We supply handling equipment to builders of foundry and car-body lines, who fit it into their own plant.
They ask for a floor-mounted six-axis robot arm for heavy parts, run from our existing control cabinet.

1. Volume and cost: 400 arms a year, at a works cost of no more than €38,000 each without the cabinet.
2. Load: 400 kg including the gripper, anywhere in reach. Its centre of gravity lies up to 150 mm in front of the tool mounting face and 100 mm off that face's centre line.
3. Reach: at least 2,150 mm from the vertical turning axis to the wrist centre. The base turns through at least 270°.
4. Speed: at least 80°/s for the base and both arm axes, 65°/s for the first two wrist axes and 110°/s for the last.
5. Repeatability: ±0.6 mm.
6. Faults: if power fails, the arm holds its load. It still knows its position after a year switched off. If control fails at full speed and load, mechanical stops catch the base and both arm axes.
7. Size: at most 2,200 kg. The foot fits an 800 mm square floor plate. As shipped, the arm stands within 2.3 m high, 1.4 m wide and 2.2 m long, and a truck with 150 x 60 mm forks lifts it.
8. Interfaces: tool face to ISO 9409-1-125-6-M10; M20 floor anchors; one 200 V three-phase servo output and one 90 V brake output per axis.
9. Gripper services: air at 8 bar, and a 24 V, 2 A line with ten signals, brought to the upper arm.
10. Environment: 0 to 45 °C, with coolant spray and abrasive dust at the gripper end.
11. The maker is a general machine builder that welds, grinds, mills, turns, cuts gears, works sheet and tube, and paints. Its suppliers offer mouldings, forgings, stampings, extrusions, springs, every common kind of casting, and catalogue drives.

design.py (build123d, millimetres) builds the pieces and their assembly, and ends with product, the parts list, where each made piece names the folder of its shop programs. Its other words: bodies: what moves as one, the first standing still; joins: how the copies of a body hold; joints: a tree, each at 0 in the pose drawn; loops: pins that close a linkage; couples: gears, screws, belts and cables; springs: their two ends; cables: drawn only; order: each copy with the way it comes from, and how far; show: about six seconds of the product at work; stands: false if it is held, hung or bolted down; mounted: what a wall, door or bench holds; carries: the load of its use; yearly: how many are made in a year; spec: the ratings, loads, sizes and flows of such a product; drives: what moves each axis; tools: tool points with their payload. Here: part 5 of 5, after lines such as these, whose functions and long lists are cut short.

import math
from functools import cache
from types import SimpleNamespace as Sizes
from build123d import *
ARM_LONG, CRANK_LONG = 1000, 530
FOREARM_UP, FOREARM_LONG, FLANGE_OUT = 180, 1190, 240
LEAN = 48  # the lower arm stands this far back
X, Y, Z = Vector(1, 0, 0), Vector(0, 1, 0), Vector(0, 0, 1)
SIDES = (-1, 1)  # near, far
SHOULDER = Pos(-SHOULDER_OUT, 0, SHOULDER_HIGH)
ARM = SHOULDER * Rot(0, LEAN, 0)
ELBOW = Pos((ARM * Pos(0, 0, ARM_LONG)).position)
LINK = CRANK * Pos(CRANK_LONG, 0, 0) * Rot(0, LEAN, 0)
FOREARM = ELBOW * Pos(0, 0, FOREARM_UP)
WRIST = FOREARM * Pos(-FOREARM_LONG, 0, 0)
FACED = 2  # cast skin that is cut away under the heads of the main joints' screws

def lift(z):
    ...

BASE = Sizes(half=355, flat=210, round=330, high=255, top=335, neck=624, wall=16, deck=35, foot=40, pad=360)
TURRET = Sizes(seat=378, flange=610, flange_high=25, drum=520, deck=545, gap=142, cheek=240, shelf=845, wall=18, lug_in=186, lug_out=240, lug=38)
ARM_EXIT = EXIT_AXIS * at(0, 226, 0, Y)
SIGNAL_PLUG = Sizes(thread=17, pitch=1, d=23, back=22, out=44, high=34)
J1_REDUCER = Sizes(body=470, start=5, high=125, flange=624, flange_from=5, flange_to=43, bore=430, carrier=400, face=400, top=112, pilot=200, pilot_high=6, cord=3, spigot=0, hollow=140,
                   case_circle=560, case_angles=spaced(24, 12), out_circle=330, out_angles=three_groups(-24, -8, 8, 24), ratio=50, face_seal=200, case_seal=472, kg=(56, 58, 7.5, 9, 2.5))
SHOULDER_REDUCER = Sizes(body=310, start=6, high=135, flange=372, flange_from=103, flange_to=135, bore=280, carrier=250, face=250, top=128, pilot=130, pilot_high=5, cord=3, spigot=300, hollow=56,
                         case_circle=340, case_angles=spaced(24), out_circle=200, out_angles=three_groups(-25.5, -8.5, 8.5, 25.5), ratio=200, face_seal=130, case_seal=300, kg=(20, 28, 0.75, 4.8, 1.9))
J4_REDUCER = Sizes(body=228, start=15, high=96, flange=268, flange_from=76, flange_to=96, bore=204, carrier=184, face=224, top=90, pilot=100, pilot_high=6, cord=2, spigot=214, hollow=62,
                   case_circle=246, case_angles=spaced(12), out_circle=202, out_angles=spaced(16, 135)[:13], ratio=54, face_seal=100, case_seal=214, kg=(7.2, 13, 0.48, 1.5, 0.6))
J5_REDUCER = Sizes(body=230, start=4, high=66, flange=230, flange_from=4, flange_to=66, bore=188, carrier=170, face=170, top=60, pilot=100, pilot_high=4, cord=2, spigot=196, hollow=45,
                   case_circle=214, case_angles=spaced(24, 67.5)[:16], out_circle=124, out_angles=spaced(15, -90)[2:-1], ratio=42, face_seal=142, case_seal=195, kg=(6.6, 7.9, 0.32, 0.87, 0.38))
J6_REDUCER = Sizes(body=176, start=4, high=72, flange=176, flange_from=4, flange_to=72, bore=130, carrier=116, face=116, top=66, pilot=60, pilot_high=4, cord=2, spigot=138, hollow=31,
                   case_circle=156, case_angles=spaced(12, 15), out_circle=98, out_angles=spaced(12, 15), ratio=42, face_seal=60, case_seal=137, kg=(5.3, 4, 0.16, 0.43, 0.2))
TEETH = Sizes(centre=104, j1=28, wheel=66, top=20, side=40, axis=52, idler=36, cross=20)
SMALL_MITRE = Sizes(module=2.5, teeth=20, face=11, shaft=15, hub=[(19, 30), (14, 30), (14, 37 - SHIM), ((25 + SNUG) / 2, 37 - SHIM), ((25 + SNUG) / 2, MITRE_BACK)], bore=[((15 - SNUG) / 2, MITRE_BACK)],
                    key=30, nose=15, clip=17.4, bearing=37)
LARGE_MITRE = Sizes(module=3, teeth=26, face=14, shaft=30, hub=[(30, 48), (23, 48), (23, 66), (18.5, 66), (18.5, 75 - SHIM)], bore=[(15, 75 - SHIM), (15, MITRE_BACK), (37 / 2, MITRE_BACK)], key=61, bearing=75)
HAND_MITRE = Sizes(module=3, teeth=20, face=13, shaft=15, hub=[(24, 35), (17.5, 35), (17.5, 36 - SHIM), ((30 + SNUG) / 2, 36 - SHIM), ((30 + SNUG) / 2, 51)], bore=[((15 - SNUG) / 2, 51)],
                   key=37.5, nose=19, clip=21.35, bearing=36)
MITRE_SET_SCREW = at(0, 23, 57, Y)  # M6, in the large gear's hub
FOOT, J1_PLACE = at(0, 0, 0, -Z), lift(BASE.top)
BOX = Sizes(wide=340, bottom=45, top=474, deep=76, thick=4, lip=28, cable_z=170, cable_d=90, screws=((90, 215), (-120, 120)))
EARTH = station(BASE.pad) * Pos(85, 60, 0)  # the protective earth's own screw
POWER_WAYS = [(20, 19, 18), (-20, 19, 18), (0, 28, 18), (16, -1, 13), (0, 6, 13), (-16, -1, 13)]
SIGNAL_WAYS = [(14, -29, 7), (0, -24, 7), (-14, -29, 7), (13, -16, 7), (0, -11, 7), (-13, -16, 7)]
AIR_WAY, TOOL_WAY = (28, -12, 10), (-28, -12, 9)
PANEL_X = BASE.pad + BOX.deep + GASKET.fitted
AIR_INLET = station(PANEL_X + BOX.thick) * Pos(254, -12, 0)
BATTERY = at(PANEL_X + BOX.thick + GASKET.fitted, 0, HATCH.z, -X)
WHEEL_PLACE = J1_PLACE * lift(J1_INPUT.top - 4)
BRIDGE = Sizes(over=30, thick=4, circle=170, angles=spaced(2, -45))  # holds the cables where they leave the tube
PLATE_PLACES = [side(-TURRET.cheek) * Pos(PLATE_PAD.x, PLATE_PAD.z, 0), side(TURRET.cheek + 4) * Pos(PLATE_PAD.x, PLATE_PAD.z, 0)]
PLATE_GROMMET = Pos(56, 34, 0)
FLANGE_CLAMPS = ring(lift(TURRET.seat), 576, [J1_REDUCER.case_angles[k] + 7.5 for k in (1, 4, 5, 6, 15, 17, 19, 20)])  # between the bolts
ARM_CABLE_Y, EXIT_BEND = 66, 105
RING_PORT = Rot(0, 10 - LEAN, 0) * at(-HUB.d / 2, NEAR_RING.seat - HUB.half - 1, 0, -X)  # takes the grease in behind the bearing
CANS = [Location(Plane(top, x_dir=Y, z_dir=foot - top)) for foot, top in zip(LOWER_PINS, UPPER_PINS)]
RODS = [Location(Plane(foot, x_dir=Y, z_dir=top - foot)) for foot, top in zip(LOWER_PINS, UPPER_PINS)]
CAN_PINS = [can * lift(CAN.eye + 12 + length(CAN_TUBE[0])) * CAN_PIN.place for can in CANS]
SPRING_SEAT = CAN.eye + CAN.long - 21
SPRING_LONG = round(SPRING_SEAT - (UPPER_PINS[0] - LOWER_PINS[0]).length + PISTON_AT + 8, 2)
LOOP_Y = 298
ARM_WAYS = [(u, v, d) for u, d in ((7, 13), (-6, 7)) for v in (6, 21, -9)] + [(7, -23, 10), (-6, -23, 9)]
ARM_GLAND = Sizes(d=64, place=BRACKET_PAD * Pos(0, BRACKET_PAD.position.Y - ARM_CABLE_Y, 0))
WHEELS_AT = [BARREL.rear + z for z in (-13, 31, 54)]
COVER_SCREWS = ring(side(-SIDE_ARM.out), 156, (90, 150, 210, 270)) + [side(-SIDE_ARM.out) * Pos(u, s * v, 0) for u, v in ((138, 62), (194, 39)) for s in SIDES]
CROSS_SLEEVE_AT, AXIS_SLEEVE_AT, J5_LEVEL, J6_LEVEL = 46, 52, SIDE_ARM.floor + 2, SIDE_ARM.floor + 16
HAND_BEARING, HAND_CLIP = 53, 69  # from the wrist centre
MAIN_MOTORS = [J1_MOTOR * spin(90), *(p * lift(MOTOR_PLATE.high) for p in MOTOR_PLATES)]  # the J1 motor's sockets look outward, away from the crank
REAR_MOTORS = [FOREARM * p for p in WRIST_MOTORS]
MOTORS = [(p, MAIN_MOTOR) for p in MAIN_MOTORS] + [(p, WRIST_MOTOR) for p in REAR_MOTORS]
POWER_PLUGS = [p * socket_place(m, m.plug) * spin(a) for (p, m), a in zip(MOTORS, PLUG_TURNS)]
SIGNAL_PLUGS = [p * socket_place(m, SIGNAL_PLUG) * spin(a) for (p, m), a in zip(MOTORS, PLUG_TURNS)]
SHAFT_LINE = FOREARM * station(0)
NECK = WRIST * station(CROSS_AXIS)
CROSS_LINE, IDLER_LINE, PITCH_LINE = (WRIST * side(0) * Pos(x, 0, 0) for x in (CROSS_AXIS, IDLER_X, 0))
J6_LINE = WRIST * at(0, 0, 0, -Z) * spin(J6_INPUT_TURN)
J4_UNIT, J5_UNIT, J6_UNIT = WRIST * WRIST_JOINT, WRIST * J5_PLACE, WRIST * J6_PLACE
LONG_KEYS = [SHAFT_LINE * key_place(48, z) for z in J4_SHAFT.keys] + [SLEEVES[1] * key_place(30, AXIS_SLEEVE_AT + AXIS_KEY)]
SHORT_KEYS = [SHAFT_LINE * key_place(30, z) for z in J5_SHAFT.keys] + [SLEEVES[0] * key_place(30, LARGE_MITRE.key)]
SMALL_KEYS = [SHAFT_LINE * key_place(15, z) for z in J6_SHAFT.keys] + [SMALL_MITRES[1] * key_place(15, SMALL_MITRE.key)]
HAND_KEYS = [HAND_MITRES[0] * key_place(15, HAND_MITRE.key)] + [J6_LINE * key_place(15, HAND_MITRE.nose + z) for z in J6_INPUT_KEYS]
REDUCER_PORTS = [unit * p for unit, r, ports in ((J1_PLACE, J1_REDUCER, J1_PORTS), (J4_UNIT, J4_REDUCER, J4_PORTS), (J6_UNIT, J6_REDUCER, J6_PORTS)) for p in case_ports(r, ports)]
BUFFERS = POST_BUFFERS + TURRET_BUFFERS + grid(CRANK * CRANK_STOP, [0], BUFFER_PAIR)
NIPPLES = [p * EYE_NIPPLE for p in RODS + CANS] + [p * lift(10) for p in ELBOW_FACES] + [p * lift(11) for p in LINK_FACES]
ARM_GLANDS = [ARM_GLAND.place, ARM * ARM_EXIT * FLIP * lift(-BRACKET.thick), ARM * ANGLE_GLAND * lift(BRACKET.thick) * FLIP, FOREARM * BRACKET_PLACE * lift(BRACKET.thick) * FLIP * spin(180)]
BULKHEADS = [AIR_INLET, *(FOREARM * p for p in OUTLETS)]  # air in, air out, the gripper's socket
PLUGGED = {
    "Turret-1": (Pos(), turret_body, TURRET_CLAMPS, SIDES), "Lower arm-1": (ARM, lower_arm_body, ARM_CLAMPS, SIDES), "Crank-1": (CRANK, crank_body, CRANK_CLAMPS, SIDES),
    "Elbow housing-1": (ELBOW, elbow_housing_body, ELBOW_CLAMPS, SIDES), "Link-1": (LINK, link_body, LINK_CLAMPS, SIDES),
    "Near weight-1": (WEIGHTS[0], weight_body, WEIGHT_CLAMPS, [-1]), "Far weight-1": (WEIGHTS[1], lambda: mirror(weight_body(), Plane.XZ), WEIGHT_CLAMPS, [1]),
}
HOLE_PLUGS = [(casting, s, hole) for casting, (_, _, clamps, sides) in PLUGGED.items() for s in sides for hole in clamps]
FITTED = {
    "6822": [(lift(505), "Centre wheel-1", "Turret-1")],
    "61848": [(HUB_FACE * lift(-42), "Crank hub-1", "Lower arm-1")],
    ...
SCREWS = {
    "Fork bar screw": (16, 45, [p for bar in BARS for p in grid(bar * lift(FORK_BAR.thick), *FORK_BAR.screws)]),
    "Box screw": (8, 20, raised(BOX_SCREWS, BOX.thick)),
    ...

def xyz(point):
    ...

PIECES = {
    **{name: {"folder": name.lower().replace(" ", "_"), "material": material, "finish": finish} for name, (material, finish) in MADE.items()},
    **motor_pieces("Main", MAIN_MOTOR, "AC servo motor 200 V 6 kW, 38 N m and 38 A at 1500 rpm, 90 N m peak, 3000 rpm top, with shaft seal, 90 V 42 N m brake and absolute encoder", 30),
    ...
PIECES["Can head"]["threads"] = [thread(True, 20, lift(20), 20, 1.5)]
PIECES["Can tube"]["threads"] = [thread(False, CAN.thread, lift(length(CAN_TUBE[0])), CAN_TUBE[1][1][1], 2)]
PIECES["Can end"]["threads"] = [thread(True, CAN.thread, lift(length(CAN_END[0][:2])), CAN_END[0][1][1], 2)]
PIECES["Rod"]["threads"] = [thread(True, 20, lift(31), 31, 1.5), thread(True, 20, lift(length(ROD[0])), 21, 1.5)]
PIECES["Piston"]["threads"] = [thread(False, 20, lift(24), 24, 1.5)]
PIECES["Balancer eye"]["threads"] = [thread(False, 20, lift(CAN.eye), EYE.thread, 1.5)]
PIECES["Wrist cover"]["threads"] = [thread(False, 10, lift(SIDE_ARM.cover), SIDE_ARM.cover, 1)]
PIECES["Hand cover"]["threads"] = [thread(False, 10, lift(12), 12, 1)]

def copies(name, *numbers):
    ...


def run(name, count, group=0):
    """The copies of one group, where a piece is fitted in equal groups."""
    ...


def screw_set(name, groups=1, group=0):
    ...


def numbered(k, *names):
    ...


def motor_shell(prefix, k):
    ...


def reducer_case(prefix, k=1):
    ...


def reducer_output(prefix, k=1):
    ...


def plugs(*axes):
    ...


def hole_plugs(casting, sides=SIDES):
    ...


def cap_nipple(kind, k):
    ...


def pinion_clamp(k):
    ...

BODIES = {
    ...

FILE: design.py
    "J6 input": ["J6 input shaft-1", "Hand mitre gear-2", "Input shim-1", "J6 reducer input-1", *copies("Hand key", 2, 3), "Nose shim-4", "Mitre circlip-4"],
    "flange": ["Tool flange-1", "Flange end cap-1", "Flange diamond pin-1", *reducer_output("J6"), *screw_set("Flange screw")],
}
SEATED = [(f"Bearing {size} {part} ring-{k}", holder) for size, seats in FITTED.items() for k, (_, *holders) in enumerate(seats, 1) for part, holder in zip(("inner", "outer"), holders)]
FLANGE_PLUGS = run("Hole plug", len(HOLE_PLUGS) + len(FLANGE_CLAMPS))[len(HOLE_PLUGS):]
PUSHED_IN = [(plug, casting) for casting in PLUGGED for plug in hole_plugs(casting)] + [(plug, "Turret-1") for plug in FLANGE_PLUGS]
for inner_copy, holder in SEATED + PUSHED_IN:
    next(members for members in BODIES.values() if holder in members).append(inner_copy)

# The small ball bearings' outer rings are a light push fit. Those of the bearings that locate nothing slide in their seats, and the steadies lie between snap rings
SLIDING = ["Bearing 61848 outer ring-1", "Bearing 6822 outer ring-1", *run("Bearing 6702 outer ring", 2), *run("Bearing 6702 inner ring", 2)]
PRESSED = [pair for pair in SEATED if pair[0] not in SLIDING] + PUSHED_IN + [
    *((name, "Lower arm-1") for name in numbered(1, "Inner hub seal", "Outer hub seal")),
    # dowels are m6, and tight in these pieces' H7 holes; they are drawn at their nominal size
    *((dowel, "Crank-1") for dowel in run("Weight dowel", 4)), ("Dowel-1", "Elbow housing-1"),
    *zip([*run("Diamond pin", 2), "Flange diamond pin-1"], numbered(1, "J4 reducer carrier", "J5 reducer carrier", "J6 reducer carrier")),
    ("Tube seal-1", "Turret-1"), ("Shaft seal-1", "Elbow housing-1"), ("Shaft seal-2", "Forearm-1"), ("Hub end cap-1", "Crank hub-1"), ("Flange end cap-1", "Tool flange-1"),
    *zip(run("Link seal", 4), numbered(1, "Crank", "Crank", "Elbow housing", "Elbow housing")),
    ("Elbow pin-1", "Elbow housing-1"), ("Idler pin-1", "Wrist body-1"), ("J4 wheel-1", "J4 shaft-1"), ("J5 collar-1", "J5 shaft-1"),
    # H7/k5 fits that only centre the mitre gears and may have no grip: keys turn them, and a set screw or the circlips of their stacks keep them on
    ("Large mitre gear-1", "J5 shaft-1"), ("Large mitre gear-2", "Cross sleeve-1"), ("Small mitre gear-1", "J6 shaft-1"), ("Small mitre gear-2", "Cross spindle-1"), ("Hand mitre gear-2", "J6 input shaft-1"),
    # keys are tight in their P9 seats, which are drawn at the nominal width
    *zip(run("Long key", 3) + run("Short key", 3), numbered(1, "J4 shaft", "J4 shaft", "Axis sleeve", "J5 shaft", "J5 shaft", "Cross sleeve")),
    *zip(run("Small key", 3) + run("Hand key", 3), numbered(1, "J6 shaft", "J6 shaft", "Cross spindle", "Axis spindle", "J6 input shaft", "J6 input shaft")),
    *zip(run("Balancer pin", 4), numbered(1, "Turret", "Turret", "Lower arm", "Lower arm")),
    *(pair for k in (1, 2) for pair in ((f"Link pin-{k}", "Link-1"), (f"Elbow seal-{k}", "Lower arm-1"), numbered(k, "Rod bush", "Can end"), numbered(k, "Rod wiper", "Can end"), numbered(k, "Can pin", "Can end"),
                                         (f"J4 tube seal-{k}", "J4 shaft-1"), (f"J5 tube seal-{k}", "J5 shaft-1"))),
]
JOINS = [
    *([*pair, "press"] for pair in PRESSED),
    *([f"Fork pocket-{k + 1}", f"Fork bar-{k // 2 + 1}", "weld"] for k in range(4)),  # MIG fillets
    *([*numbered(k, "Can head", "Can tube"), "weld"] for k in (1, 2)),  # MIG, all round
    *([*numbered(k, "Grommet", "Cable plate"), "snap"] for k in (1, 2)),
    *([gland, plate, "snap"] for gland, plate in (("Main gland-1", "Connector box-1"), ("Main gland-2", "Cable bridge-1"), *zip(run("Arm gland", 4), numbered(1, "Turret bracket", "Arm bracket", "Arm bracket", "Cable bracket")))),
    *([clip, seat, "snap"] for clip, seat in zip(run("Mitre circlip", 5), numbered(1, "J6 shaft", "Cross spindle", "Axis spindle", "J6 input shaft", "J6 shaft"))),
    *([clip, seat, "snap"] for clip, seat in zip([*run("Bore circlip", 5), "Idler circlip-1", "Hand circlip-1"], [*run("Balancer eye", 4), "Wrist body-1", "Idler pin-1", "Hand-1"])),
    *([clip, seat, "snap"] for clip, seat in (("Carrier snap ring-1", "J4 reducer carrier-1"), ("Mitre snap ring-1", "Large mitre gear-1"))),
    *([clip, "J6 shaft-1", "snap"] for clip in run("Steady ring", 4)),
    *([foam, "Connector panel-1", "glue"] for foam in run("Box gasket", 2)),  # self-adhesive
    *([cell, "Battery holder-1", "snap"] for cell in run("Cell", 4)),
]


# ---------------------------------------------------------------- joints and gearing
def hinge(moves, on, place, axis, name=None, **more):
    return {"name": name or moves, "type": "hinge", "on": on, "moves": moves, "at": xyz(place), "axis": xyz(axis), **more}


def way(place):
    return place.z_axis.direction


def mesh(follows, drive, ratio, *between):
    return {"follows": follows, "drive": drive, "ratio": ratio, "between": list(between)}


def reduction(follows, drive, prefix, r, k=1):
    return {**mesh(follows, drive, r.ratio, *numbered(k, f"{prefix} reducer input", f"{prefix} reducer carrier")), "unit": True}


def loop(first, second, place, axis):
    return {"between": [first, second], "at": xyz(place), "axis": xyz(axis)}


def sliding_key(first, second, key):
    return loop(first, second, key * Pos(4, 0, 0), way(key))


def pose(*angles):
    return {f"J{k}": angle for k, angle in enumerate(angles, 1)}


def others_still(name):
    return {joint: 0 for joint in pose(*[0] * 6) if joint != name}


# The ranges are the controller's, which brakes each axis before their ends. The buffers stand 0.5 to 5 degrees beyond those of J1, J2 and J3.
JOINTS = [
    hinge("turret", "base", J1_PLACE, Z, "J1", range=[-150, 150]),
    hinge("lower arm", "turret", SHOULDER, -Y, "J2", range=[LEAN - 50, LEAN + 65]),
    # The controller also keeps the elbow's angle, 42 + J2 - J3, between 25 and 153 degrees: J3 reaches -15 with J2 up to 96, and 130 with J2 at 113
    hinge("crank", "turret", SHOULDER, -Y, "J3", range=[-15, 130], after={"J2": 96}),
    hinge("forearm", "lower arm", ELBOW, -Y, "elbow"),
    hinge("link", "crank", LINK, -Y),
    hinge("wrist", "forearm", J4_UNIT, X, "J4", range=[-300, 300], after=others_still("J4")),
    hinge("hand", "wrist", J5_UNIT, -Y, "J5", range=[-210, 30], after=others_still("J5")),
    hinge("flange", "hand", J6_UNIT, -Z, "J6", range=[-360, 360], after=others_still("J6")),
    *(hinge(f"{name} can", "lower arm", can, Y) for name, can in zip(("near", "far"), CANS)),
    *({"name": f"{name} rod", "type": "slide", "on": f"{name} can", "moves": f"{name} rod", "at": xyz(can * lift(SPRING_SEAT)), "axis": xyz(way(can)), "range": [-104, 68]} for name, can in zip(("near", "far"), CANS)),
    hinge("centre wheel", "turret", WHEEL_PLACE, Z),
    *(hinge(f"J{k} rotor", "turret", p, axis) for k, (p, axis) in enumerate(zip(MAIN_MOTORS, (Z, -Y, -Y)), 1)),
    *(hinge(f"J{k} rotor", "forearm", p, X) for k, p in enumerate(REAR_MOTORS, 4)),
    *(hinge(name, "forearm", SHAFT_LINE * lift(x), X) for name, x in zip(("J4 shaft", "J5 wheel", "J6 wheel"), WHEELS_AT)),
    *(hinge(name, "wrist", NECK * lift(z), X) for name, z in (("J5 shaft", LARGE_MITRE.bearing + 4), ("J6 shaft", SMALL_MITRE.bearing + 3))),
    *(hinge(name, "wrist", line * lift(z), -Y) for name, line, z in (("cross sleeve", CROSS_LINE, 94), ("J5 idler", IDLER_LINE, J5_LEVEL + 7), ("axis sleeve", PITCH_LINE, J5_LEVEL - 9),
                                                                     ("cross spindle", CROSS_LINE, J5_LEVEL + 7), ("J6 idler", IDLER_LINE, J6_LEVEL + 7), ("axis spindle", PITCH_LINE, J5_LEVEL + 7))),
    hinge("axis mitre", "hand", PITCH_LINE * lift(HAND_MITRE.bearing + 4), -Y),
    hinge("J6 input", "hand", J6_LINE * lift(HAND_BEARING + 8), -Z),
]
LOOPS = [
    loop("link", "forearm", LINK * lift(ARM_LONG), Y),
    *(loop(f"{name} rod", "turret", rod, Y) for name, rod in zip(("near", "far"), RODS)),
    sliding_key("J5 wheel", "J5 shaft", SHORT_KEYS[1]),
    sliding_key("J6 wheel", "J6 shaft", SMALL_KEYS[1]),
    sliding_key("axis spindle", "axis mitre", HAND_KEYS[0]),
]
COUPLES = [
    reduction("centre wheel", "J1", "J1", J1_REDUCER),
    mesh("J1 rotor", "centre wheel", -TEETH.centre / TEETH.j1, "J1 pinion-1", "Centre wheel-1"),
    reduction("J2 rotor", "J2", "Shoulder", SHOULDER_REDUCER, 1),
    reduction("J3 rotor", "J3", "Shoulder", SHOULDER_REDUCER, 2),
    reduction("J4 shaft", "J4", "J4", J4_REDUCER),
    mesh("J4 rotor", "J4 shaft", -TEETH.wheel / TEETH.top, "Top pinion-1", "J4 wheel-1"),
    reduction("axis sleeve", "J5", "J5", J5_REDUCER),
    mesh("J5 idler", "axis sleeve", -TEETH.axis / TEETH.idler, "Idler-1", "Axis sleeve-1"),
    mesh("cross sleeve", "J5 idler", -TEETH.idler / TEETH.cross, "Cross sleeve-1", "Idler-1"),
    mesh("J5 shaft", "cross sleeve", -1, *run("Large mitre gear", 2)),
    mesh("J5 rotor", "J5 wheel", -TEETH.wheel / TEETH.side, "Side pinion-1", "J5 wheel-1"),
    reduction("J6 input", "J6", "J6", J6_REDUCER),
    mesh("axis mitre", "J6 input", -1, *run("Hand mitre gear", 2)),
    mesh("cross spindle", "J6 shaft", -1, *run("Small mitre gear", 2)[::-1]),
    mesh("J6 idler", "cross spindle", -TEETH.cross / TEETH.idler, "Idler-2", "Cross spindle-1"),
    mesh("axis spindle", "J6 idler", -TEETH.idler / TEETH.axis, "Axis spindle-1", "Idler-2"),
    mesh("J6 rotor", "J6 wheel", -TEETH.wheel / TEETH.side, "Side pinion-2", "J6 wheel-1"),
]


def drive(axis, prefix, k, rated, peak, speed, **more):
    return {"joint": axis, "by": numbered(k, f"{prefix} motor stator", f"{prefix} motor rotor"), "rated": rated, "peak": peak, "speed": speed, "brake": True, **more}


DRIVES = [
    drive("J1", "Main", 1, 4900, 12000, 90),  # 38 N m x 186 x 0.7
    drive("J2", "Main", 2, 5400, 13000, 90),  # 38 N m x 200 x 0.72; at full stretch the balancers take 3,800 of the 7,400 N m that arm and payload ask
    drive("J3", "Main", 3, 5400, 13000, 90),
    drive("J4", "Wrist", 1, 1960, 3900, 75),  # 14.3 N m x 178 x 0.77
    drive("J5", "Wrist", 2, 1960, 3900, 75, **{"with": "J4"}),  # 14.3 N m x 180 x 0.77
    drive("J6", "Wrist", 3, 900, 1500, 130, **{"with": "J4"}),  # 14.3 N m x 180 x 0.77 is more: the amplifier limits it to these torques; this motor turns with J5 too
]


# ---------------------------------------------------------------- order of assembly
def put(what, source=None, travel=0, **more):
    return {"put": [what] if isinstance(what, str) else what, **({"from": xyz(source), "travel": travel} if source is not None else {}), **more}


def group(name, steps, source, travel):
    return [{"group": name, "steps": steps}, put(f"@{name}", source, travel)]


def screwed(name, source, groups=1, index=0):
    return put(screw_set(name, groups, index), source, SCREWS[name][1] + 2)


def slipped_in(name, source, middle, **aside):
    """Screws under an overhang come in from the side: away from the middle, or as aside says."""
    _, long, places = SCREWS[name]
    outward = [(p.position - middle.position) - source * (p.position - middle.position).dot(source) for p in places]
    return [put(f"{name}-{k}", path=[xyz(source * (long + FACED + 1)), xyz(aside.get(f"n{k}", out.normalized()) * 260)]) for k, out in enumerate(outward, 1)]


def buffers(*numbers):
    return [step for k in numbers for step in (put(f"Buffer-{k}", way(BUFFERS[k - 1]), 30), put(run("Buffer screw", 2, k - 1), way(BUFFERS[k - 1]), 42))]


def bearing(size, k, source, travel):
    return put(numbered(k, f"Bearing {size} inner ring", f"Bearing {size} outer ring"), source, travel)


def motor_unit(prefix, k):
    return motor_shell(prefix, k) + [f"{prefix} motor rotor-{k}"]


def reducer_unit(prefix, k=1):
    return reducer_case(prefix, k) + reducer_output(prefix, k) + [f"{prefix} reducer input-{k}"]


def keyed(size, *numbers):
    places = {"Long": LONG_KEYS, "Short": SHORT_KEYS, "Small": SMALL_KEYS, "Hand": HAND_KEYS}[size]
    return [put(f"{size} key-{k}", places[k - 1].x_axis.direction, 8) for k in numbers]


def plugged(casting):
    return [put(casting), *(put(hole_plugs(casting, [s]), s * Y, 14) for s in PLUGGED[casting][3])]


def turned_in(name, places, *numbers):
    return [put(f"{name}-{k}", way(places[k - 1]), 14) for k in numbers]


def geared_motor(prefix, k, stack, back):
    """The stack goes on the shaft in its order: spacer, pinion, washer and screw."""
    return [*group(f"{prefix} motor {k}", [put(motor_unit(prefix, k)), *(put(piece, -back, 85) for piece in stack)], back, 110), screwed(f"{prefix} motor screw", back, 3, k - 1)]


def shoulder_drive(k, out):
    return [put(reducer_unit("Shoulder", k), out, 120), screwed(f"J{k + 1} carrier screw", out), put(f"Motor plate-{k}", out, 50), screwed("Shoulder screw", out, 2, k - 1),
            put(motor_unit("Main", k + 1), out, 90), screwed("Main motor screw", out, 3, k), put(run("Shoulder plug", 2, k - 1), out, 12)]


def pivot_side(kind, size, k, out, ends):
    return [put(f"{kind} seal-{k}", out, 70), bearing(size, k, out, 60), put(f"{kind} nut-{k}", out, 30), put(f"{kind} cap-{k}", out, 15), screwed(f"{kind} cap screw", out, ends, k - 1),
            put(cap_nipple(kind, k), out, 8)]


def balancer(k, out):
    """It is closed in a press against the springs' 3.7 kN, and pinned at its shortest, with the arm upright: a spanner on the rod's flats screws it the last 3 mm into its eye, which lifts the piston off the head."""
    down = way(CANS[k - 1])
    rod = [put(f"Rod-{k}"), put(f"Piston-{k}", -down, 30), put(f"Guide ring-{k}", in_place="wound")]
    end = [put(f"Can end-{k}"), put(f"Rod bush-{k}", down, 40), put(f"Rod wiper-{k}", down, 12)]
    steps = [put(f"Can tube-{k}"), put(f"Can head-{k}", -down, 10), *group(f"rod {k}", rod, down, 280), put(f"Outer spring-{k}", down, 380), put(f"Inner spring-{k}", down, 380),
             *group(f"can end {k}", end, down, 200), put(f"Can pin-{k}", way(CAN_PINS[k - 1]), 18), put(f"Rod nut-{k}", down, 35), put(f"Balancer eye-{k}", down, 25), put(f"Balancer eye-{k + 2}", -down, 25),
             bearing("GE30ES", k, Y, 40), bearing("GE30ES", k + 2, Y, 40), put(copies("Bore circlip", k, k + 2), Y, 15), *turned_in("Grease nipple", NIPPLES, k, k + 2)]
    return [put(copies("Balancer pin", k, k + 2), out, 60), *group(f"balancer {k}", steps, out, 60), put(copies("Retainer", k, k + 2), out, 20), put(copies("Retainer screw", k, k + 2), out, 27)]


def with_sides(steps):
    return [step for k, out in enumerate((-Y, Y), 1) for step in steps(k, out)]


def seated(name, size, k, source, travel, source_into, travel_into):
    """A piece that takes a bearing before it goes in."""
    return group(name.lower(), [put(name), bearing(size, k, source, travel)], source_into, travel_into)


WRIST_STACKS = [["Top pinion-1", *pinion_clamp(1)], *([*numbered(k, "Pinion spacer", "Side pinion"), *pinion_clamp(k + 1)] for k in (1, 2))]
BASE_STEPS = [
    put("Base-1"), put("Stop post-1", Z, 250), screwed("Post screw", -X), put("Tube O-ring-1", Z, 20), put("Cable tube-1", Z, 30), screwed("Tube screw", Z),
    put(reducer_unit("J1"), Z, 250), screwed("J1 carrier screw", Z), *turned_in("Reducer plug", REDUCER_PORTS, 1), put("Centre wheel-1", Z, 110), screwed("Wheel screw", Z), bearing("6822", 1, Z, 70),
    *group("turret", [*plugged("Turret-1"), put(FLANGE_PLUGS, Z, 12), put("Tube seal-1", -Z, 170)], Z, 200), *slipped_in("Turret screw", Z, J1_PLACE, n1=Z, n12=Vector(-0.5, -1, 0), n23=Z, n24=Z),
    put("Turret plug-1", Z, 16), put("Turret plug-2", X, 16), put(run("Bridge spacer", 2), Z, 10), put("Cable bridge-1", Z, 20), screwed("Bridge screw", Z), put("Main gland-2", Z, 15),
    put("Turret bracket-1", X, 15), screwed("Turret bracket screw", X), put("Arm gland-1", X, 15),
    *geared_motor("Main", 1, numbered(1, "J1 pinion", "J1 pinion washer", "J1 pinion screw"), Z), *buffers(*range(1, 9)),
]
CRANK_STEPS = [*plugged("Crank-1"), *buffers(9, 10), *with_sides(lambda k, out: [put(run("Weight dowel", 2, k - 1), out, 24)])]
ARM_STEPS = [
    *group("arms", [*plugged("Lower arm-1"), put("Arm bracket-1", Y, 15), screwed("Arm bracket screw", Y), put("Arm gland-2", Y, 12), put("Arm gland-3", way(ARM), 10), put("Inner hub seal-1", -Y, 55), *group("crank", CRANK_STEPS, X, 320), *seated("Crank hub-1", "61848", 1, Y, 55, -Y, 70),
                    put(run("Hub screw", 3), -Y, 72), put("Hub end cap-1", -Y, 25), put("Outer hub seal-1", -Y, 16), put("Ring plug-1", way(ARM * RING_PORT), 12)], Z, 420),
    *shoulder_drive(1, Y), *shoulder_drive(2, -Y),
]
KEY_LIFT = [0, 0, 3.5]
J6_SHAFT_STEPS = [put("J6 shaft-1"), put("Steady ring-2", -X, 430), bearing("6702", 1, -X, 430), put("Steady ring-1", -X, 430), put("Steady ring-3", X, 440), bearing("6702", 2, X, 440), put("Steady ring-4", X, 440)]
INNER_SHAFT_STEPS = [put("J5 shaft-1"), put("J5 collar-1", -X, 50), bearing("6906", 1, -X, 45), *group("J6 shaft", J6_SHAFT_STEPS, X, 1220), put("J5 tube seal-1", -X, 42), put("J5 tube seal-2", X, 52),
                     put("Mitre circlip-5", -X, 35), put("Mitre washer-1", -X, 35), *keyed("Small", 1)]
FOREARM_STEPS = [
    *plugged("Elbow housing-1"), put(run("Wall plug", 4), X, 20), put("Shaft seal-1", X, 35), put("Dowel-1", -X, 14),
    put("Forearm-1", -X, 20), screwed("Pad screw", Z), put(run("Wall plug", 4, 1), -X, 25), put("Shaft seal-2", -X, 25), *slipped_in("Root screw", -X, FOREARM, n6=Vector(0, 1, -0.4), n7=Vector(0, -1, -0.4)),
    *group("J4 shaft", [put("J4 shaft-1"), put("J4 tube seal-1", -X, 8), put("J4 tube seal-2", X, 8), *keyed("Long", 2), *seated("J4 wheel-1", "6912", 1, -X, 15, X, 45), bearing("6909", 1, X, 15)], X, 1070), *keyed("Long", 1),
    *group("J4 reducer", [put(reducer_unit("J4")), put("Diamond pin-1", -X, 14)], -X, 70), screwed("Drum screw", -X), *turned_in("Reducer plug", REDUCER_PORTS, 2, 3),
    *group("inner shafts", INNER_SHAFT_STEPS, -X, 1210), put("Carrier snap ring-1", -X, 65), put("Mitre shim-1", -X, 65), put("Short key-1", path=[KEY_LIFT, [-65, 0, 0]]),
    put("Large mitre gear-1", -X, 65), put("Set screw-1", way(NECK * MITRE_SET_SCREW), 10), bearing("6805", 1, -X, 32), put("Mitre snap ring-1", -X, 26),
    put("Small mitre shim-1", -X, 26), put("Small mitre gear-1", -X, 32), put("Nose shim-1", -X, 6), put("Mitre circlip-1", -X, 6),
    put("Short key-2", path=[KEY_LIFT, [75, 0, 0]]), *seated("J5 wheel-1", "6905", 1, X, 12, X, 70), *keyed("Small", 2), put("J6 wheel-1", X, 45), put("Gear case O-ring-1", X, 110),
    *group("gear case", [put("Gear case-1"), put("Wheel shim-1", -X, 110), bearing("6905", 2, -X, 110)], X, 110), *slipped_in("Gear case screw", -X, FOREARM), put(run("Gear case plug", 4), X, 18),
    put("Cable bracket-1", X, 15), screwed("Bracket screw", X), put("Arm gland-4", X, 15), put(["Air coupling-2", "Tool socket-1"], -X, 14),
    *(step for k, stack in enumerate(WRIST_STACKS, 1) for step in geared_motor("Wrist", k, stack, X)),
]
THROUGH_NECK = [130, 0, 0]
WRIST_STEPS = [
    put("Wrist body-1"), put("Idler pin-1", -Y, 52), bearing("6906", 2, -Y, 90), put("Spacer-1", -Y, 80), bearing("6906", 3, -Y, 50), put("Bore circlip-5", -Y, 40),
    put("Cross sleeve-1", -Y, 115), put("Mitre shim-2", path=[[0, 45, 0], THROUGH_NECK]), put("Short key-3", path=[xyz(SHORT_KEYS[2].x_axis.direction * 3.5), [0, 45, 0], THROUGH_NECK]),
    {"group": "cross mitres", "steps": [put("Large mitre gear-2"), bearing("6805", 2, Y, 20), put("Small mitre shim-2", Y, 15), put("Small mitre gear-2", Y, 15)]}, put("@cross mitres", path=[[0, 33, 0], THROUGH_NECK]),
    *seated("Idler-1", "16006", 1, -Y, 12, -Y, 35), put("Idler shim-1", -Y, 20),
    *group("cross spindle", [put("Cross spindle-1"), bearing("6002", 1, Y, 125), *keyed("Small", 3)], -Y, 140), *(put(name, path=[[0, 8, 0], THROUGH_NECK]) for name in numbered(2, "Nose shim", "Mitre circlip")),
]
J6_INPUT_STEPS = [put("J6 input shaft-1"), bearing("3004", 1, Z, 55), put("Input shim-1", Z, 38), *keyed("Hand", 2, 3)]

HAND_STEPS = [
    *group("J5 reducer", [put(reducer_unit("J5")), put("Diamond pin-2", Y, 14), bearing("16006", 3, Y, 24), put("Mitre shim-3", Y, 15), put("Hand mitre gear-1", Y, 30)], Y, 120), screwed("J5 case screw", -Y), screwed("J5 neck screw", Y),
    *group("axis sleeve", [put("Axis sleeve-1"), bearing("6906", 4, Y, 85), *keyed("Long", 3)], -Y, 115), *seated("Idler-2", "16006", 2, -Y, 12, -Y, 20), put("Idler circlip-1", -Y, 8),
    *group("axis spindle", [put("Axis spindle-1"), bearing("6002", 2, Y, 125), *keyed("Hand", 1)], -Y, 140), put("Nose shim-3", Y, 8), put("Mitre circlip-3", Y, 8),
    put("Wrist gasket-1", -Y, 10), put("Wrist cover-1", -Y, 15), put(run("Wrist cover screw", len(COVER_SCREWS)), -Y, 22), put("Wrist plug-1", -Y, 12),
    *group("hand", [put("Hand-1"), put("Hand mitre gear-2", path=[[0, 0, 16], [0, 110, 0]]), *group("J6 input", J6_INPUT_STEPS, -Z, 145), put("Hand circlip-1", -Z, 125),
                    *(put(name, path=[[0, 0, 6], [0, 110, 0]]) for name in numbered(4, "Nose shim", "Mitre circlip"))], Y, 110), screwed("Hand screw", Y),
    put(reducer_unit("J6"), -Z, 40), screwed("J6 case screw", -Z), *turned_in("Reducer plug", REDUCER_PORTS, 4, 5), put("Flange diamond pin-1", -Z, 12),
    put("Tool flange-1", -Z, 15), screwed("Flange screw", -Z), put("Flange end cap-1", -Z, 18), put("Hand O-ring-1", Y, 8), put("Hand cover-1", Y, 12), screwed("Hand cover screw", Y), put("Wrist plug-2", Y, 12),
]
LINKAGE_STEPS = [
    *group("upper arm", [*FOREARM_STEPS, *group("wrist", WRIST_STEPS, -X, 120), *slipped_in("Wrist screw", -X, J4_UNIT), *HAND_STEPS], Z, 300),
    put("Elbow pin-1", -Y, 450), *with_sides(lambda k, out: pivot_side("Elbow", "32016", k, out, 2)),
    *group("link", plugged("Link-1"), X, 450), put(run("Link pin", 2), -Y, 140), *with_sides(lambda k, out: pivot_side("Link", "32008", k, out, 4) + pivot_side("Link", "32008", k + 2, out, 4)),
    *with_sides(lambda k, out: [*group(f"weight {k}", plugged(("Near weight-1", "Far weight-1")[k - 1]), out, 60), screwed("Weight screw", out, 2, k - 1)]), *with_sides(balancer),
]
DRESSING_STEPS = [
    *with_sides(lambda k, out: [put(f"Side cover-{k}", out, 15), screwed("Side cover screw", out, 2, k - 1), put(f"Cable plate-{k}", out, 15), screwed("Cable plate screw", out, 2, k - 1), put(f"Grommet-{k}", out, 12),
                                *group(f"fork bar {k}", [put(f"Fork bar-{k}"), put(run("Fork pocket", 2, k - 1), out, 20)], out, 30), screwed("Fork bar screw", out, 2, k - 1)]),
    *(put(plugs(k), way(p), 20) for k, p in enumerate(POWER_PLUGS, 1)),
    put("Connector box-1", X, 30), screwed("Box screw", X), put("Main gland-1", X, 90), put("Earth lug-1", X, 90), screwed("Earth screw", X), put(run("Lip gasket", 2), X, 10),
    *group("panel", [put("Connector panel-1"), put("Box gasket-1", Z, 20), put("Box gasket-2", -Z, 20), put(run("Harness socket", 2), X, 20), screwed("Socket screw", X), put("Air coupling-1", X, 14)], X, 90),
    screwed("Panel screw", X), put("Hatch gasket-1", X, 10),
    *group("batteries", [put("Battery hatch-1"), put("Battery holder-1", -X, 20), screwed("Battery screw", -X), put(run("Cell", 4), -X, 30)], X, 40), screwed("Hatch screw", X),
]


# ---------------------------------------------------------------- cables
# The cabinet, which is left out, holds the breaker, the fuses, the drives and the two-channel stop circuit; either channel cuts the drives and the brakes' supply.
# Nothing on the arm is guarded: it works inside a fence whose gate switch lies in that circuit.
# Rails, all through the harness sockets:
#   motor power, 3 x 200 V from one servo amplifier an axis, in fluoropolymer robot cable:
#     J1 to J3, 1.0 N m/A: 38 A rated, 90 A peak, 181 V of back EMF at 3000 rpm; on 4 x 10 mm2, which bears 39 A in this bundle
#     J4 to J6, 0.8 N m/A: 18 A rated, 44 A peak, 181 V of back EMF at 3900 rpm; on 4 x 4 mm2, which bears 22 A in this bundle
#   protective earth: a 10 mm2 lead from the power socket to the base's earth screw, and the fourth core to each motor's frame
#   brakes, 90 V 0.5 A each from the cabinet's brake outputs, and each motor's thermal switch to its amplifier's input: two pairs in the same power cable
#   encoders, 5 V 0.3 A each from their amplifier, with a serial pair: one shielded signal cable an axis
#   encoder backup, 6 V 0.3 mA from the four cells, through a resettable fuse: a twin lead to the signal socket, and a pair in each signal cable
#   gripper, 24 V 3 A and ten signals from the cabinet's fused outputs: one cable from the signal socket to the socket beside the gear case; air to 10 bar in a 10 mm hose beside it
# Slack: the bow in the base takes the twist of J1, and follows the panel out by 100 mm once its split gland is opened.
# A loop in the arm's hub takes J2. The lines are gripped before the hub, in the arm's window, on the arm's bracket and on the gear case's.
# Between the last two a free loop of 500 mm lies beside the far elbow cap, clear of every casting: from 25 to 153 degrees of the elbow it bends on 130 mm or more, ten diameters of the power cables.


def via(body, place, point, heading):
    return [body, xyz(place * Pos(*point)), xyz(((place * Pos(*heading)).position - place.position).normalized())]


def main_bundle(way_in_bundle, start):
    """From its socket through the base and up the J1 tube."""
    (up, near, _), here = way_in_bundle, Pos()
    level = [(BASE.pad + 7, BOX.cable_z), (BASE.pad - 5, BOX.cable_z), (180, 70)]
    return [via("base", here, start, (-1, 0, 0)), *(via("base", here, (x, -near, z + up), (-1, 0, 0)) for x, z in level), *(via("base", here, (up, -near, z), (0, 0, 1)) for z in (250, 330)),
            *(via("turret", here, (up, -near, TURRET.deck + BRIDGE.over + z), (0, 0, 1)) for z in (-5, 7))]


def from_socket(way_in_bundle, aside):
    up, near, _ = way_in_bundle
    return main_bundle(way_in_bundle, (PANEL_X - 8, aside - near, BOX.cable_z + up))


def into(body, place, plug):
    return [via(body, place, (plug.out + x, 0, plug.high), (-1, 0, 0)) for x in (10, 0)]


def to_j1(s):
    """Close round the motor, under the crank's sweep."""
    power = [((64, -54, 649), (0.87, -0.45, 0.2)), ((180, -5, 655), (0.65, 0.76, 0)), ((253, 120, 668), (0.45, 0.89, 0.1))]
    signal = [((75, 0, 660), (0.9, -0.35, 0.25)), ((178, 22, 680), (0.7, 0.7, 0.05)), ((236, 135, 703), (0.3, 0.93, 0.2))]
    return [via("turret", Pos(), point, heading) for point, heading in (power if s < 0 else signal)]


def to_shoulder(k, s):
    out, (x, _, z) = (1, -1)[k], xyz(PLATE_PLACES[0] * PLATE_GROMMET)
    x += -4 if s < 0 else 9.5
    return [via("turret", Pos(), point, heading) for point, heading in (((x, out * 130, z), (0, out, 0)), ((x, out * 270, z), (0, out, 0)), ((x - 50, out * (430 + 18 * s), z + 60), (-0.7, out * 0.3, 0.7)))]


def lane(body, place, x, y, z, angle, way_in_arm):
    """A point of the flat bundle, which heads at angle from x toward z."""
    (u, near, _), a = way_in_arm, math.radians(angle)
    return via(body, place, (x + u * math.sin(a), y - near, z - u * math.cos(a)), (math.cos(a), 0, math.sin(a)))


def through_gland(body, place, way_in_arm):
    """It enters by the gland's face at z = 7."""
    return [via(body, place, (*way_in_arm[:2], z), (0, 0, -1)) for z in (8, -4)]


def up_the_arm(way_in_arm):
    """Through the gland before the hub, round the loop in the hub, up the arm, out of its window and round the elbow."""
    gland, window, y = ARM_GLAND.place.position, ARM_EXIT.position, ARM_CABLE_Y
    inside = [("turret", Pos(), -5, 25, 700, 90), *(("turret", Pos(), gland.X + x, y, gland.Z, 180) for x in (8, -4)), ("turret", SHOULDER, 144, y, -105, 150), ("lower arm", SHOULDER, -70, y, -15, 90),
              ("lower arm", ARM, 0, y, 120, 90), ("lower arm", ARM, window.X, y, 300, 90), ("lower arm", ARM, window.X, window.Y - 36 - EXIT_BEND, window.Z - EXIT_BEND, 90)]
    u, near, _ = way_in_arm
    out = [via("lower arm", ARM * ARM_EXIT, (u, -near, z), (0, 0, 1)) for z in (-36, 8)]
    loop = [*through_gland("lower arm", ARM_GLANDS[2], way_in_arm), lane("forearm", ELBOW, 52, LOOP_Y, 120, 68, way_in_arm), *through_gland("forearm", ARM_GLANDS[3], way_in_arm)]
    return [lane(*point, way_in_arm) for point in inside] + out + loop


def to_wrist(k, s):
    """From the gear case's bracket, close over the motors."""
    over = [[((362 + 16 * s, 208, 122 + 6 * s), (0.4, -1, 0.15))],
            [((318 - 2 * s, 215, 128 + 16 * s), (0.1, -1, 0.7)), ((346 + 12 * s, 0, 200), (0.3, -1, -0.05))],
            [((383 + 20 * s, 297, 14), (0.75, -0.45, -0.45))]][k]
    return [*up_the_arm(ARM_WAYS[k + 3 * (s > 0)]), *(via("forearm", FOREARM, point, heading) for point, heading in over)]


def motor_cable(axis, s):
    """s is -1 for power and 1 for signals."""
    way_in_bundle = (POWER_WAYS if s < 0 else SIGNAL_WAYS)[axis]
    place, plug = (POWER_PLUGS[axis], MOTORS[axis][1].plug) if s < 0 else (SIGNAL_PLUGS[axis], SIGNAL_PLUG)
    middle = to_j1(s) if axis == 0 else to_shoulder(axis - 1, s) if axis < 3 else to_wrist(axis - 3, s)
    return {"d": way_in_bundle[2], "finish": "black rubber", "through": from_socket(way_in_bundle, -16 if s < 0 else 5) + middle + into("turret" if axis < 3 else "forearm", place, plug)}


def gripper_line(bundle, way_in_arm, outlet):
    """It turns back behind the gear case's bracket, to its outlet."""
    held, tail = (ARM_GLANDS[3] * Pos(*way_in_arm[:2], -4)).position, (outlet * lift(-12)).position
    turn = via("forearm", Pos(), tuple((held + tail) / 2 + X * (tail - held).length / 2), tuple(tail - held))
    return {"d": way_in_arm[2], "finish": "black rubber", "through": [*bundle, *up_the_arm(way_in_arm), turn, *(via("forearm", outlet, (0, 0, z), (0, 0, 1)) for z in (-12, -10))]}


CABLES = [
    *(motor_cable(axis, s) for s in SIDES for axis in range(6)),
    gripper_line(main_bundle(AIR_WAY, xyz(AIR_INLET * lift(-10))), ARM_WAYS[6], BULKHEADS[1]),
    gripper_line(from_socket(TOOL_WAY, 8), ARM_WAYS[7], BULKHEADS[2]),
    {"d": 3, "finish": "black rubber", "through": [via("base", BATTERY, (-30, 42, 9), (-1, 0, 0)), via("base", BATTERY, (-120, 42, 38), (-1, 0, 0)), via("base", BATTERY, (-155, 40, 13), (0, 0, -1))]},
    {"d": 6, "finish": "green plastic", "through": [via("base", EARTH, (19, 0, BOX.thick + 3), (1, 0, 0)), via("base", EARTH, (50, -20, BOX.deep - 7.5), (0, 0, 1))]},
]


product = {
    "name": "S-900iW six-axis industrial robot",
    "yearly": 400,
    "pieces": PIECES,
    "bodies": BODIES,
    "joins": JOINS,
    "joints": JOINTS,
    "loops": LOOPS,
    "couples": COUPLES,
    "drives": DRIVES,
    "tools": [{"on": "Tool flange-1", "at": xyz(WRIST * lift(-FLANGE_OUT)), "payload_kg": 400}],
    "springs": [{"copy": f"{size} spring-{k}", "from": [f"{name} rod", xyz(can * lift(SPRING_SEAT - SPRING_LONG))], "to": [f"{name} can", xyz(can * lift(SPRING_SEAT))]}
                for k, (name, can) in enumerate(zip(("near", "far"), CANS), 1) for size in ("Outer", "Inner")],
    "cables": CABLES,
    "order": BASE_STEPS + ARM_STEPS + LINKAGE_STEPS + DRESSING_STEPS,
    "show": [
        {"move": pose(-55, 60, 5, 0, -5, 15), "seconds": 1.2},
        {"move": pose(-55, 90, 35, 0, -35, 25), "seconds": 1.0},
        {"move": pose(-55, 50, -5, 0, 5, 40), "seconds": 1.0},
        {"move": pose(100, 50, -5, 90, -130, 20), "seconds": 1.9},
        {"move": pose(0, 0, 0, 0, 0, 0), "seconds": 1.8},
    ],
    "stands": False,
    "mounted": ["Base-1"],
    "carries": [{"on": ["Tool flange-1"], "newtons": 3924}],
    "spec": {"grams": 1900000, "mates": [["Tool flange-1", "PCD 125"]]},
}
